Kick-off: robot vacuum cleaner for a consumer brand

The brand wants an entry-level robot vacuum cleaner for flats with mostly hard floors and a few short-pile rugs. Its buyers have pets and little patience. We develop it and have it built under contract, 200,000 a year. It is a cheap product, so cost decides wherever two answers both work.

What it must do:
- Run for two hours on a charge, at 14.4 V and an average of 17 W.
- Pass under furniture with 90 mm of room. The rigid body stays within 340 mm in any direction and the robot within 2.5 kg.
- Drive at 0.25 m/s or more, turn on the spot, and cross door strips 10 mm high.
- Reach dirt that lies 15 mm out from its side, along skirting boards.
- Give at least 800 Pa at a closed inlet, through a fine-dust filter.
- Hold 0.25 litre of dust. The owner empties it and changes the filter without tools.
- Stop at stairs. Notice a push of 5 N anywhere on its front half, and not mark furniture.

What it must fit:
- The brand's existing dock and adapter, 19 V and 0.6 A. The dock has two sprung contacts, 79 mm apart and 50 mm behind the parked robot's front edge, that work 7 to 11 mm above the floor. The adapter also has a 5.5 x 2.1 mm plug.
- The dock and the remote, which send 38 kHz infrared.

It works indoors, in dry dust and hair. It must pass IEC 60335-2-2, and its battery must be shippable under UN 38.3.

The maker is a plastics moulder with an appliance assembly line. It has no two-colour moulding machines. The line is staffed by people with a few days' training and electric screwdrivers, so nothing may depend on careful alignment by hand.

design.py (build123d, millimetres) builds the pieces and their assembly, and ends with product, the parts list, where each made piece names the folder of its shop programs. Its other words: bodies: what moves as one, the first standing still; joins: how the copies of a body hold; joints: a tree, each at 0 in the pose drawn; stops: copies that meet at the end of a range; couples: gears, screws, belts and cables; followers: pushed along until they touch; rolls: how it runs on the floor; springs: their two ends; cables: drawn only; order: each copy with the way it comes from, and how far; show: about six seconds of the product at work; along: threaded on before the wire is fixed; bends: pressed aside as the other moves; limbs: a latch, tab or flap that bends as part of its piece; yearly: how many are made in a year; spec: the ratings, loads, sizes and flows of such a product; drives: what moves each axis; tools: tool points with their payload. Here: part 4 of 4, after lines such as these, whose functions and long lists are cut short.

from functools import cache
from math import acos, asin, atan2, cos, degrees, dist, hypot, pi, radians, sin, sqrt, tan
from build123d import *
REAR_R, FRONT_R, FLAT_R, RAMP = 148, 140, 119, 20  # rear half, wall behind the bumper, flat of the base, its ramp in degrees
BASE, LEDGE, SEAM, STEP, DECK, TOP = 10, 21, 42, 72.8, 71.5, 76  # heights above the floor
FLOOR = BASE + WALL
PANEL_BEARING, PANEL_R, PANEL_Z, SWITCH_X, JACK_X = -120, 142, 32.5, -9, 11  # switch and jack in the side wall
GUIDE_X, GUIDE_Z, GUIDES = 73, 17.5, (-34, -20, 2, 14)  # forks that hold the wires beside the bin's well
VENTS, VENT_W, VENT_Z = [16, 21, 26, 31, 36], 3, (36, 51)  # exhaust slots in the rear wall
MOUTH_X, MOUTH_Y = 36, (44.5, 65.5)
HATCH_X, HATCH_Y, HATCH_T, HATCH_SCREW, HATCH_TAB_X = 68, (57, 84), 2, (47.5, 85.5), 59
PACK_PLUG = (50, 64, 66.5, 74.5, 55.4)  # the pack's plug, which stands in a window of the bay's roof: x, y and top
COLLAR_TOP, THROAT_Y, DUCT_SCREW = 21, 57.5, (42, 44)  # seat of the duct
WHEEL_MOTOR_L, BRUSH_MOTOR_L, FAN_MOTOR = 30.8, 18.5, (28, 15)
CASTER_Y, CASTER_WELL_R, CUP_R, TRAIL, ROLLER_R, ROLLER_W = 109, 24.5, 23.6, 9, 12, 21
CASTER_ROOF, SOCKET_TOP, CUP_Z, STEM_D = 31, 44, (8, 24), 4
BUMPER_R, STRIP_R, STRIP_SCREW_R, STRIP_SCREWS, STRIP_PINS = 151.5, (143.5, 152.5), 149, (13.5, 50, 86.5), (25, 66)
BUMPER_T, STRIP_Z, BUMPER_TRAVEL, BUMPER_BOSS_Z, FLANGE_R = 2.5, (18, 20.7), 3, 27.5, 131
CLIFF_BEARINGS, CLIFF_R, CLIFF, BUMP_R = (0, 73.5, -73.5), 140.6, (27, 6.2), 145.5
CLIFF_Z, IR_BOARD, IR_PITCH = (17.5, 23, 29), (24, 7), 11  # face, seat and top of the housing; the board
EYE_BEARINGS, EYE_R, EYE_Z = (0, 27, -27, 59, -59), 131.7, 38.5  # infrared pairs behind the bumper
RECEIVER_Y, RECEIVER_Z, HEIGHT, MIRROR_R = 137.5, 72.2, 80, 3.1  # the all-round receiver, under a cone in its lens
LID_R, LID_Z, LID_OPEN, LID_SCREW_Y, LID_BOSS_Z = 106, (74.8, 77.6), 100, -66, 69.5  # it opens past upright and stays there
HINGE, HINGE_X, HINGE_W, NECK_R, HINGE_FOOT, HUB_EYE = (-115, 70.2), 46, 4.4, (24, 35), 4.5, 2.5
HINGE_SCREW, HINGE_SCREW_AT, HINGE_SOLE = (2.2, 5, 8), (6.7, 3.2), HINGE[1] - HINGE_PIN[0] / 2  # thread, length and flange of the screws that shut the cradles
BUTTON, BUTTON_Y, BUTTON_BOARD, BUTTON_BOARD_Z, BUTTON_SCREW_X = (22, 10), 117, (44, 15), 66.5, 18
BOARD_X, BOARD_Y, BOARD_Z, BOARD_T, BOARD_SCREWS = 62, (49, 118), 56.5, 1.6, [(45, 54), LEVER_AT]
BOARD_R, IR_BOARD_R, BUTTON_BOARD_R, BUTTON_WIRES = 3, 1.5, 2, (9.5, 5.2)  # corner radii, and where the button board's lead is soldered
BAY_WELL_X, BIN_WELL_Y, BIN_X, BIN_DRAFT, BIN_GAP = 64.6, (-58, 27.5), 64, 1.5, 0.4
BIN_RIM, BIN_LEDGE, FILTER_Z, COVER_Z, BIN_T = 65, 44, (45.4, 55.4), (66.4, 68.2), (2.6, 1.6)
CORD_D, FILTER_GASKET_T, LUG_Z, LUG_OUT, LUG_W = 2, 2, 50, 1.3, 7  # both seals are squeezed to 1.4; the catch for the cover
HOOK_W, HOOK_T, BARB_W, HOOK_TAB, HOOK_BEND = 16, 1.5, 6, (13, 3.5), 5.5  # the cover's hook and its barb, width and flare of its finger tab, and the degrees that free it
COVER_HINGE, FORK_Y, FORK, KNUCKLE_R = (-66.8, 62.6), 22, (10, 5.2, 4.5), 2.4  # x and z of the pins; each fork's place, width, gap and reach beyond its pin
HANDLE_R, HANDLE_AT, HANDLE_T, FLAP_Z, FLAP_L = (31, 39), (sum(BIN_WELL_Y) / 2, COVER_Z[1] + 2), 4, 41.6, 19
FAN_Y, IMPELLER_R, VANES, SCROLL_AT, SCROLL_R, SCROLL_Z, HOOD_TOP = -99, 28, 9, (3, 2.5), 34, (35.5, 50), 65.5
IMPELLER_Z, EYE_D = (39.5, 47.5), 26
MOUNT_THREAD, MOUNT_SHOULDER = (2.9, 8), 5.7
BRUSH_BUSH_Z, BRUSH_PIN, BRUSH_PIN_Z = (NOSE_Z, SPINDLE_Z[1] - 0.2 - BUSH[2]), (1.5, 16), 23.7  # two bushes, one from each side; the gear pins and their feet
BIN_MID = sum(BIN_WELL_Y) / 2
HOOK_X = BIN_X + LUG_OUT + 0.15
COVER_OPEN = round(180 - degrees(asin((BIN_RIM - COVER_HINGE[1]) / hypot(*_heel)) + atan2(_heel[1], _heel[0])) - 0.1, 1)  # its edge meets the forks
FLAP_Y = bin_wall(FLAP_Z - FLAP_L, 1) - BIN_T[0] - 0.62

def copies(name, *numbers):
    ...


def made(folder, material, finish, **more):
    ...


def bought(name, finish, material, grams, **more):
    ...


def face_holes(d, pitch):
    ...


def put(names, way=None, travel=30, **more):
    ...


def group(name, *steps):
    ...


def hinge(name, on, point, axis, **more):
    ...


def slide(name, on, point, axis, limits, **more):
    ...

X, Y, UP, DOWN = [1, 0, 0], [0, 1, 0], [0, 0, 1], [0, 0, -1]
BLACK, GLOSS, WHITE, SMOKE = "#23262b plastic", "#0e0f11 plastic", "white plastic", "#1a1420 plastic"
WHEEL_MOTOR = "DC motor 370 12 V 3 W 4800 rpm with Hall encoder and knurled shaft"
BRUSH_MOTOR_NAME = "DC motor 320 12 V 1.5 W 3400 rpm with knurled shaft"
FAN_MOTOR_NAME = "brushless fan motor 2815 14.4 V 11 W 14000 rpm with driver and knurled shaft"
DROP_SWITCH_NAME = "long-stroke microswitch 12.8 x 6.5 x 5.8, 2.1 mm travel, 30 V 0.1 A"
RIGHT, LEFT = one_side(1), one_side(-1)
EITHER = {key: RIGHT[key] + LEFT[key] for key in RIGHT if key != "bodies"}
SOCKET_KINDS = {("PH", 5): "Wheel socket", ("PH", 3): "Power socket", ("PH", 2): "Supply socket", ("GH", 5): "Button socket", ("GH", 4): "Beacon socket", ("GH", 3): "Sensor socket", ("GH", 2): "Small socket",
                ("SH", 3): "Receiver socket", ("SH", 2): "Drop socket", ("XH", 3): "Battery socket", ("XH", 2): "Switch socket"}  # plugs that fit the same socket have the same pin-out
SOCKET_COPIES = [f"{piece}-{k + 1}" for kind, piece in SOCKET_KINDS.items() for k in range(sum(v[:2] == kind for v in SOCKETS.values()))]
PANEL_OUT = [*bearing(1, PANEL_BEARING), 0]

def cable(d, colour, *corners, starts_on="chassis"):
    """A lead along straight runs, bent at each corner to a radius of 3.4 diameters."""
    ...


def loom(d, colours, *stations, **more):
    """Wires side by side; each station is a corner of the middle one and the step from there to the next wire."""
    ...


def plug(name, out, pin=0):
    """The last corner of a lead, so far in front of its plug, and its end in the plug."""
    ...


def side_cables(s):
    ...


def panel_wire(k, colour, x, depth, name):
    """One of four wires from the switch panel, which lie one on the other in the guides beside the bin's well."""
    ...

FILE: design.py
CABLES = [
    *side_cables(1), *side_cables(-1),
    panel_wire(0, "red", SWITCH_X - 2.5, 14, "switch"), panel_wire(1, "red", SWITCH_X + 2.5, 14, "switch"), panel_wire(2, "yellow", JACK_X - 1.5, 13, "jack"), panel_wire(3, "black", JACK_X + 1.5, 13, "jack"),
    # the battery's lead has a loop that lets the pack and its plug out through the hatch
    *loom(1.1, ["black", "white", "red"], *[((x, sum(PACK_PLUG[2:4]) / 2, z), (0, 1.2, 0)) for x, z in ((PACK_PLUG[1], 54), (68, 54), (68, 64.5))], ((104, 77, 64.5), (1.2, 1.2, 0)),
          *zip(plug("battery", 41), [(1.2, -2.5, 0), (0, -2.5, 0)])),
    *loom(1.1, ["blue", "black", "red"], *[(corner, (0, 0, 1.3)) for corner in ((FAN_MOTOR[0] / 2, FAN_Y, 24), (58, FAN_Y, 20), (GUIDE_X, -62, GUIDE_Z + 1.3))],
          *[((GUIDE_X, 24, z), (0, -1.3, 1.3)) for z in (GUIDE_Z + 1.3, 65)], ((64, 33, 65), (0, 0, 1.3)), *zip(plug("fan", 14), [(-2, -1.2, 0.8), (-2, 0, 0)])),
    cable(1, "grey", (0, CLIFF_R - 0.3, CLIFF_Z[2] + BOARD_T), (0, CLIFF_R - 0.3, 34.2), (-17, 137.5, 34.6), (-20, 126, 44), *plug("cliff 1", 7)),
    cable(1, "grey", (0, EYE_R - 0.5, EYE_Z), (0, EYE_R - 0.5, 45), *plug("eye 1", 8)),
    # the bumper is held 60 ahead while its lead is plugged in through the window in the top shell, which then takes the loop
    cable(1, "grey", (0, RECEIVER_Y, RECEIVER_Z), (0, RECEIVER_Y, 66), (6, 132, 52), (40, 127, 50), (40, 127, 57.5), (12, 132, 57.5), *plug("receiver", 9), starts_on="bumper"),
    # the button's lead has a loop, so that it is plugged in before the top goes on
    *loom(0.8, ["black", "green", "orange", "white", "red"], *[((BUTTON_WIRES[0], BUTTON_Y + BUTTON_WIRES[1], z), (1.7, 0, 0)) for z in (BUTTON_BOARD_Z, 63.7)],
          ((BUTTON_WIRES[0], 88, 63.7), (1.7, 0.9, 0)), ((35, 88, 63.7), (-0.9, 0.9, 0)), ((35, 127, 63.7), (-0.9, -0.9, 0)), *zip(plug("button", 8), [(1.25, -0.9, 0), (1.25, 0, 0)]))]

product = {
    "name": "Smart-Tek AVA robot vacuum cleaner",
    "yearly": 200000,
    "pieces": {
        "Chassis": made("chassis", "ABS", BLACK), "Top shell": made("top_shell", "ABS", GLOSS), "Lid": made("lid", "PC-ABS", "#b3121b plastic"), "Hinge arm": made("hinge_arm", "PA6-GF30", BLACK),
        "Battery hatch": made("battery_hatch", "ABS", BLACK), "Mouth frame": made("mouth_frame", "ABS", GLOSS), "Scraper": made("scraper", "TPE", "black rubber"),
        "Charging pad": made("charging_pad", "brass C260", "nickel", set=True), "Battery pad": made("battery_pad", "foam", "black foam"),
        "Rating label": made("rating_label", "PET", "#28323e plastic"), "Serial label": made("serial_label", "PET", WHITE),
        "Right arm case": made("arm_case_right", "ABS", GLOSS), "Left arm case": made("arm_case_left", "ABS", GLOSS),
        "Right arm cover": made("arm_cover_right", "ABS", GLOSS), "Left arm cover": made("arm_cover_left", "ABS", GLOSS),
        "Right carrier": made("carrier_right", "ABS", BLACK), "Left carrier": made("carrier_left", "ABS", BLACK),
        "Pinion": made("pinion", "acetal (POM)", WHITE), "First gear": made("first_gear", "PA6", "ivory plastic"), "Second gear": made("second_gear", "acetal (POM)", WHITE), "Axle gear": made("axle_gear", "PA6", "ivory plastic"),
        "Axle": made("axle", "cold-heading steel C10C", "zinc steel"), "Bush": made("bush", "sintered bronze", "bronze"),
        "Wheel hub": made("wheel_hub", "acetal (POM)", BLACK), "Tyre": made("tyre", "TPE", "#6c6e74 plastic"),
        "Wheel spring": made("wheel_spring", "stainless steel 304", "steel"), "Lever spring": made("lever_spring", "stainless steel 304", "steel"),
        "Right brush case": made("brush_case_right", "ABS", BLACK), "Left brush case": made("brush_case_left", "ABS", BLACK),
        "Right brush lid": made("brush_lid_right", "ABS", BLACK), "Left brush lid": made("brush_lid_left", "ABS", BLACK),
        "Brush gear": made("brush_gear", "PA6", "ivory plastic"), "Spindle": made("spindle", "acetal (POM)", WHITE), "Brush seal": made("brush_seal", "rubber NBR", "black rubber"),
        "Brush hub": made("brush_hub", "ABS", BLACK), "Brush arm": made("brush_arm", "TPU", BLACK),
        "Caster cup": made("caster_cup", "ABS", GLOSS), "Caster roller": made("caster_roller", "acetal (POM)", BLACK), "Caster stem": made("caster_stem", "cold-heading steel C10C", "zinc steel"),
        "Bumper": made("bumper", "ABS", GLOSS), "Bumper window": made("bumper_window", "PC", SMOKE), "Rub strip": made("rub_strip", "rubber EPDM", "black rubber"),
        "Right bumper strip": made("bumper_strip_right", "ABS", BLACK), "Left bumper strip": made("bumper_strip_left", "ABS", BLACK),
        "Receiver lens": made("receiver_lens", "PC", SMOKE), "Leaf spring": made("leaf_spring", "stainless spring steel 301", "steel", flexible=True), "Bumper lever": made("bumper_lever", "acetal (POM)", BLACK),
        "Cliff housing": made("cliff_housing", "ABS", BLACK), "Cliff lens": made("cliff_lens", "PC", "clear"), "Button": made("button", "PC", "clear"),
        "Main board": made("main_board", "FR4", "green"), "Infrared board": made("infrared_board", "FR4", "black"), "Button board": made("button_board", "FR4", "green"),
        "Duct": made("duct", "ABS", BLACK), "Inlet gasket": made("inlet_gasket", "foam", "black foam"), "Outlet gasket": made("outlet_gasket", "foam", "black foam"),
        "Bin": made("bin", "PC", "clear"), "Bin flap": made("bin_flap", "PC", "clear"), "Bin cover": made("bin_cover", "PC", "clear"), "Filter gasket": made("filter_gasket", "foam", "black foam"),
        "Bin handle": made("bin_handle", "ABS", "#b3121b plastic"), "Filter frame": made("filter_frame", "ABS", "grey plastic"),
        "Scroll": made("scroll", "ABS", BLACK), "Fan cover": made("fan_cover", "ABS", BLACK), "Fan hood": made("fan_hood", "ABS", BLACK),
        "Impeller": made("impeller", "PA6", WHITE), "Shroud": made("shroud", "PA6", WHITE),
        **{name: {"bought": "TAPPING 2.2x6.5"} for name in ("Hatch screw", "Strip screw", "Board screw", "Button screw", "Duct screw", "Scroll screw")},
        "Frame screw": {"bought": "TAPPING 2.2x6.5", "finish": "blackened steel"}, "Shell screw": {"bought": "TAPPING 2.9x19", "finish": "blackened steel"}, "Carrier screw": {"bought": "TAPPING 2.9x9.5"},
        "Lid screw": {"bought": "TAPPING 2.2x9.5"}, "Arm screw": {"bought": "TAPPING 2.2x16"}, "Case screw": {"bought": "TAPPING 2.2x13"},
        "Brush screw": {"bought": "TAPPING 2.5x6.5"},  # flats carry the torque; the thread that it forms grips it
        "Mount screw": bought("shoulder screw for plastics 2.9 x 8, shoulder 4 x 5.7, head 9", "zinc steel", "steel", 1.5, threads=[{"male": True, "d": MOUNT_THREAD[0], "pitch": -1.1, "from": [0, 0, 0], "to": [0, 0, -MOUNT_THREAD[1]]}]),
        "Hinge screw": bought("flange-head screw for plastics 2.2 x 5, flange 8", "zinc steel", "steel", 0.45, threads=[{"male": True, "d": HINGE_SCREW[0], "pitch": -0.8, "from": [0, 0, 0], "to": [0, 0, -HINGE_SCREW[1]]}]),
        # the screws in the motors have a locking patch
        "Wheel motor screw": {"bought": "ISO7045 M3x5"}, "Brush motor screw": {"bought": "ISO7045 M2x4"}, "Fan motor screw": {"bought": "ISO7045 M2x4"},
        **{name: bought(f"steel pin {d} x {length}, knurled at one end", "steel", "steel", round(0.00617 * d * d * length, 2))
           for name, (d, length) in {"Gear pin": (2, 16), "Pivot pin": (4, 10), "Brush pin": BRUSH_PIN, "Handle pin": (2, 10), "Cover pin": (2, FORK[0])}.items()},
        "Hinge pin": {"bought": "ISO2338 2.5x18"}, "Caster axle": {"bought": "ISO2338 2x28"}, "Stem ring": bought("wire snap ring 4.5 x 0.4", "steel", "spring steel", 0.01, flexible=True),
        "Wheel motor": bought(WHEEL_MOTOR, "zinc steel", "steel", 55, threads=face_holes(3, 0.5)), "Wheel rotor": bought(WHEEL_MOTOR, "steel", "steel", 3),
        "Brush motor": bought(BRUSH_MOTOR_NAME, "zinc steel", "steel", 29, threads=face_holes(2, 0.4)), "Brush rotor": bought(BRUSH_MOTOR_NAME, "steel", "steel", 0.6),
        "Fan motor": bought(FAN_MOTOR_NAME, "zinc steel", "steel", 54, threads=face_holes(2, 0.4)), "Fan rotor": bought(FAN_MOTOR_NAME, "steel", "steel", 0.8),
        "Battery": bought("Li-ion battery pack 4S 18650 14.4 V 3000 mAh with protection board, thermistor and plug", "blue plastic", "PVC", 210),
        "Drop switch": bought(DROP_SWITCH_NAME, "black plastic", "PBT-GF30", 0.5), "Drop plunger": bought(DROP_SWITCH_NAME, "red plastic", "acetal (POM)", 0.1),
        "Tact switch": bought("tact switch 6 x 6 x 2.5 12 V 50 mA", "black plastic", "PA6", 0.2), "Tact plunger": bought("tact switch 6 x 6 x 2.5 12 V 50 mA", "black plastic", "PA6", 0.05),
        "Light barrier": bought("slotted photo-interrupter ITR9608", "black plastic", "PC", 0.7), "Receiver": bought("infrared receiver module 38 kHz 3.3 V", "black plastic", "PC", 0.3),
        "Main switch": bought("rocker switch KCD11 250 V 3 A", "black plastic", "PA6", 2), "Charging jack": {"bought": "JACK 5.5x2.1"}, "Jack nut": bought("panel nut M8x1", "nickel", "brass", 0.6, threads=[{"male": False, "d": 8, "pitch": 1, "from": [0, 0, 0], "to": [0, 0, 2]}]),
        **{piece: bought(f"JST {series} {pins}-pin socket with plug", WHITE, "PA6", 0.2 * pins) for (series, pins), piece in SOCKET_KINDS.items()},
        "Lid latch": bought("push-push latch 12 x 8, 1.5 mm overtravel", "black plastic", "acetal (POM)", 2), "Fan mount": bought("rubber grommet 4 x 7 x 10", "black rubber", "rubber", 0.3),
        "Tuft": bought("nylon bristle tuft 0.2 x 64", "black plastic", "PA6", 0.3, flexible=True), "Caster label": bought("self-adhesive film label", WHITE, "PVC", 0.1),
        "Bin seal": bought("soft sponge cord 2 mm", "grey foam", "foam", 0.4),
        "Coarse filter": bought("nylon filter mesh 94 x 73", "grey plastic", "fabric", 1), "HEPA filter": bought("HEPA filter cartridge 96 x 75 x 8", "white", "card", 7.5)},
    "bodies": {
        "chassis": ["Chassis-1"], **RIGHT["bodies"], **LEFT["bodies"],
        "caster": ["Caster cup-1", "Caster label-1", "Caster stem-1", "Stem ring-1", "Caster axle-1"], "roller": ["Caster roller-1"], "fan": ["Fan rotor-1", "Impeller-1", "Shroud-1"],
        "bumper": ["Bumper-1", "Bumper window-1", "Rub strip-1", "Right bumper strip-1", "Left bumper strip-1", *copies("Strip screw", *range(1, 7)), "Receiver lens-1", "Receiver-1"],
        "lid": ["Lid-1", *copies("Hinge arm", 1, 2), *copies("Lid screw", 1, 2)], "button": ["Button-1", "Tact plunger-1"],
        "bin": ["Bin-1", "Filter frame-1", "Filter gasket-1", "Coarse filter-1", "HEPA filter-1", *copies("Cover pin", 1, 2)], "bin cover": ["Bin cover-1", "Bin seal-1"],
        "flap": ["Bin flap-1"], "handle": ["Bin handle-1", *copies("Handle pin", 1, 2)]},
    "joins": [
        *EITHER["joins"], ["Rating label-1", "Chassis-1", "glue"], ["Serial label-1", "Chassis-1", "glue"], ["Main switch-1", "Chassis-1", "snap"],
        ["Caster stem-1", "Caster cup-1", "press"], ["Stem ring-1", "Caster stem-1", "snap"], ["Caster axle-1", "Caster cup-1", "snap"], ["Caster label-1", "Caster cup-1", "glue"],
        ["Bumper window-1", "Bumper-1", "glue"], ["Rub strip-1", "Bumper-1", "glue"], ["Receiver lens-1", "Bumper-1", "glue"], ["Receiver-1", "Receiver lens-1", "glue"],
        *[[f"Cliff housing-{k}", "Chassis-1", "glue"] for k in (1, 2, 3)], *[[f"Cliff lens-{k}", f"Cliff housing-{(k + 1) // 2}", "glue"] for k in range(1, 7)],
        # a dab of hot melt, which peels off, keeps each infrared board and dock receiver in its seat
        *[[f"Receiver-{k}", "Chassis-1", "glue"] for k in (2, 3)],
        *[[f"Infrared board-{k}", f"Cliff housing-{k}" if k < 4 else "Chassis-1", "glue"] for k in range(1, 9)], *[[name, "Main board-1", "solder"] for name in SOCKET_COPIES],
        ["Tact switch-1", "Button board-1", "solder"], ["Lid latch-1", "Top shell-1", "snap"], ["Inlet gasket-1", "Duct-1", "glue"], ["Outlet gasket-1", "Fan hood-1", "glue"],
        ["Coarse filter-1", "Filter frame-1", "glue"], ["Filter gasket-1", "Filter frame-1", "glue"], ["Bin seal-1", "Bin cover-1", "glue"],
        ["HEPA filter-1", "Filter frame-1", "press"],  # it is pushed in by hand, on a foam band round its rim
        ["Fan hood-1", "Fan cover-1", "weld"], ["Shroud-1", "Impeller-1", "weld"], ["Impeller-1", "Fan rotor-1", "press"]],  # both welds are ultrasonic
    "joints": [
        *EITHER["joints"], hinge("caster", "chassis", (0, CASTER_Y, CASTER_ROOF), UP), hinge("roller", "caster", (0, CASTER_Y + TRAIL, ROLLER_R), [-1, 0, 0]),
        hinge("fan", "chassis", (0, FAN_Y, IMPELLER_Z[0]), DOWN), slide("button", "chassis", (0, BUTTON_Y, TOP), DOWN, [0, 0.3]),
        slide("bumper", "chassis", (0, BUMPER_R, SEAM), [0, -1, 0], [0, BUMPER_TRAVEL]),  # knocked from one side, it pivots on the far peg and trips the near lever alone
        hinge("lid", "chassis", (0, *HINGE), X, range=[0, LID_OPEN]),  # 0 is latched; a push of 1.5 at the latch frees it, and there is room for 2.3
        slide("bin", "chassis", (0, BIN_MID, FLOOR), UP, [0, 66], comes_out=True, holds_by="hand", after={"lid": LID_OPEN}),
        hinge("flap", "bin", (0, FLAP_Y, FLAP_Z), [-1, 0, 0], range=[0, 70], holds_by="load"),
        hinge("bin cover", "bin", (COVER_HINGE[0], BIN_MID, COVER_HINGE[1]), [0, -1, 0], range=[0, COVER_OPEN], holds_by=["Bin cover-1", "Bin-1"], after={"lid": LID_OPEN, "bin": 66, "hook": HOOK_BEND}),
        hinge("handle", "bin cover", (0, *HANDLE_AT), [-1, 0, 0], range=[0, 180], after={"lid": LID_OPEN})],
    "limbs": [{"name": "hook", "of": "Bin cover-1", "box": [[BIN_X + 0.1, BIN_MID - HOOK_W, LUG_Z - 8], [BIN_X + 8, BIN_MID + HOOK_W, COVER_Z[0] - 0.1]],
               "at": [HOOK_X + HOOK_T / 2, BIN_MID, COVER_Z[0]], "axis": [0, -1, 0], "range": [0, HOOK_BEND]}],
    "stops": [*EITHER["stops"], {"joint": "bumper", "at": 0, "between": ["Right bumper strip-1", "Chassis-1"]}, {"joint": "bumper", "at": BUMPER_TRAVEL, "between": ["Right bumper strip-1", "Chassis-1"]},
              {"joint": "bin", "at": 0, "between": ["Bin-1", "Chassis-1"]}, *[{"joint": "handle", "at": end, "between": ["Bin handle-1", "Bin cover-1"]} for end in (0, 180)],
              {"joint": "bin cover", "at": COVER_OPEN, "between": ["Bin cover-1", "Bin-1"]}, {"joint": "lid", "at": 0, "between": ["Lid-1", "Lid latch-1"]}, {"joint": "lid", "at": LID_OPEN, "between": ["Hinge arm-1", "Top shell-1"]}],
    "couples": EITHER["couples"], "followers": EITHER["followers"], "springs": EITHER["springs"],
    "bends": [*EITHER["bends"], ["Leaf spring-1", "Bumper-1"]],
    "drives": [*EITHER["drives"], {"joint": "fan", "by": ["Fan motor-1", "Fan rotor-1"], "rated": 0.006, "peak": 0.02, "speed": 14000 * 6, "brake": False}],
    "tools": [{"on": "Bin-1", "at": [0, BIN_MID, FLOOR + 15], "payload_kg": 0.15}],  # 0.3 litre of dust
    "rolls": {"along": Y, "wheels": [["right wheel", "Tyre-1"], ["left wheel", "Tyre-2"], ["roller", "Caster roller-1"]]},
    # Rails: the 14.4 V pack gives up to 2.5 A through a 3 A fuse and the main switch, which cuts every drive. A step-down converter makes 3.3 V, 0.5 A, from it.
    # A charger chip, which runs on the 19 V, 0.6 A, from the jack (two wires) or the two pads (a wire each), holds 0.6 A and 16.8 V by itself, and so also wakes a flat pack.
    # The pack has three wires, one for its thermistor, which the charger watches. A switched 3.3 V, off at rest, feeds encoders, light barriers and infrared detectors.
    # Wheel motors: a DRV8870 bridge each, limited to 0.4 A, which is the peak torque; five wires carry motor and Hall encoder, which goes to a controller input.
    # Brush motors: a low-side MOSFET each, 0.12 A, with a shunt that shows a jam, two wires. Red is pin 1, the battery, in both plugs, and goes to opposite terminals of the two motors, so both brushes sweep inward.
    # Fan: a high-side MOSFET, 0.76 A, ground, and an open-collector speed signal, three wires.
    # Drop switches: two wires each to a controller input. Bumper: two light barriers under the board.
    # Three cliff sensors and five eyes: pulsed 3.3 V for the emitter alone, and an analogue input that is read lit and dark, a flat three-core lead each.
    # Three receivers: three cores each; the two that look ahead share a plug. Button and lamps: five wires.
    "cables": CABLES,
    "order": [
        put("Chassis-1"), put(copies("Charging pad", 1, 2), DOWN),
        *[step for k in (1, 2, 3) for step in (group(f"cliff sensor {k}", put(f"Cliff housing-{k}"), put(copies("Cliff lens", 2 * k - 1, 2 * k), DOWN), put(f"Infrared board-{k}", UP)), put(f"@cliff sensor {k}", UP, 50))],
        put(["Main switch-1", "Charging jack-1"], PANEL_OUT), put("Jack nut-1", [-v for v in PANEL_OUT], 12),
        group("duct", put("Duct-1"), put("Inlet gasket-1", [0, -1, 0])), put("@duct", UP, 50), put(copies("Duct screw", 1, 2), UP, 50),
        *EITHER["order"], put([*copies("Infrared board", *range(4, 9)), *copies("Receiver", 2, 3)], UP),
        group("impeller", put("Impeller-1"), put("Shroud-1", UP)), group("fan top", put("Fan cover-1"), put("Fan hood-1", UP), put("Outlet gasket-1", Y)),
        group("fan", put("Scroll-1"), put(copies("Fan mount", 1, 2, 3), DOWN), put(["Fan motor-1", "Fan rotor-1"], DOWN), put(copies("Fan motor screw", 1, 2), UP), put("@impeller", UP), put("@fan top", UP), put(copies("Scroll screw", 1, 2, 3), UP)),
        put("@fan", UP, 60), put(copies("Mount screw", 1, 2, 3), UP, 40), put(copies("Bumper lever", 1, 2), UP), put(copies("Lever spring", 1, 2), UP),
        group("main board", put("Main board-1"), put(SOCKET_COPIES, UP), put(copies("Light barrier", 1, 2), DOWN)), put("@main board", UP), put(copies("Board screw", 1, 2, 3, 4), UP),
        group("filter", put("Filter frame-1"), put("Filter gasket-1", DOWN), put("Coarse filter-1", UP), put("HEPA filter-1", UP)),
        group("bin cover", put("Bin cover-1"), put("Bin seal-1", DOWN), put("Bin handle-1", UP), put("Handle pin-1", X), put("Handle pin-2", [-1, 0, 0])),
        group("bin", put("Bin-1"), put("Bin flap-1", UP, 50), put("@filter", UP), put("@bin cover", UP), put("Cover pin-1", Y), put("Cover pin-2", [0, -1, 0])),
        group("button board", put("Button board-1"), put(["Tact switch-1", "Tact plunger-1"], UP)),
        *[group(f"hinge {k}", put(f"Hinge arm-{k}"), put(f"Hinge pin-{k}", X)) for k in (1, 2)],
        group("top", put("Top shell-1"), put("Lid latch-1", UP), put("Button-1", DOWN), put("@button board", DOWN), put(copies("Button screw", 1, 2), DOWN), put("Leaf spring-1", DOWN), put("@bin", UP, 70),
              put("@hinge 1", DOWN, 60), put("@hinge 2", DOWN, 60), put(copies("Hinge screw", 1, 2, 3, 4), DOWN, 60), put("Lid-1", UP), put(copies("Lid screw", 1, 2), DOWN, 60)),
        put("@top", UP, 70), put(copies("Shell screw", *range(1, 7)), DOWN, 55),
        group("receiver", put("Receiver lens-1"), put("Receiver-1", DOWN)), group("bumper", put("Bumper-1"), put("Bumper window-1", Y, 100), put("@receiver", UP)),
        put("@bumper", Y, 160), put("Right bumper strip-1", DOWN), put("Left bumper strip-1", DOWN), put(copies("Strip screw", *range(1, 7)), DOWN), put("Rub strip-1", Y, 160),  # the lower strips' edge guides it
        put("Battery-1", DOWN, 50), group("hatch", put("Battery hatch-1"), put(copies("Battery pad", 1, 2), UP)),
        put("@hatch", turn={"at": [0, HATCH_Y[0], BASE], "axis": X, "angle": -35}, path=[[0, 0, -25]]), put(copies("Hatch screw", 1, 2), DOWN),
        put("Scraper-1", DOWN), put("Mouth frame-1", DOWN), put(copies("Frame screw", 1, 2, 3), DOWN),
        group("roller", put("Caster roller-1"), put("Caster axle-1", X)), group("caster", put("Caster cup-1"), put("Caster stem-1", UP), put("Stem ring-1", UP), put("Caster label-1", DOWN), put("@roller", DOWN)),
        put("@caster", DOWN, 50), put(["Rating label-1", "Serial label-1"], DOWN), *EITHER["last"]],
    "show": [
        {"move": {"button": 0.3}, "seconds": 0.3}, {"move": {"button": 0}, "seconds": 0.2},
        {"move": {"roll": 300, "right brush": 720, "left brush": -720, "fan": 3600, "flap": 60}, "seconds": 1.5, "steady": True}, {"move": {"bumper": BUMPER_TRAVEL}, "seconds": 0.3},
        {"move": {"roll": 200, "bumper": 0, "caster": 180, "right brush": 1080, "left brush": -1080, "fan": 5400}, "seconds": 0.9},
        {"move": {"lid": LID_OPEN, "flap": 0}, "seconds": 1}, {"move": {"handle": 90}, "seconds": 0.5}, {"move": {"bin": 66}, "seconds": 0.7},
        {"move": {"handle": 0, "hook": HOOK_BEND}, "seconds": 0.3}, {"move": {"bin cover": 80}, "seconds": 0.6}],
    "spec": {"size": [None, None, HEIGHT], "grams": 2100, "volts": 14.4, "watts": 17, "run_hours": 2,  # the mass is an estimate for the robot without dock, adapter and remote
             "flows": [{"of": "air", "in": [0, sum(MOUTH_Y) / 2 - 3, COLLAR_TOP - 4], "out": [VENTS[2], 3.5 - REAR_R, SEAM], "open": {"flap": 60}}]}}
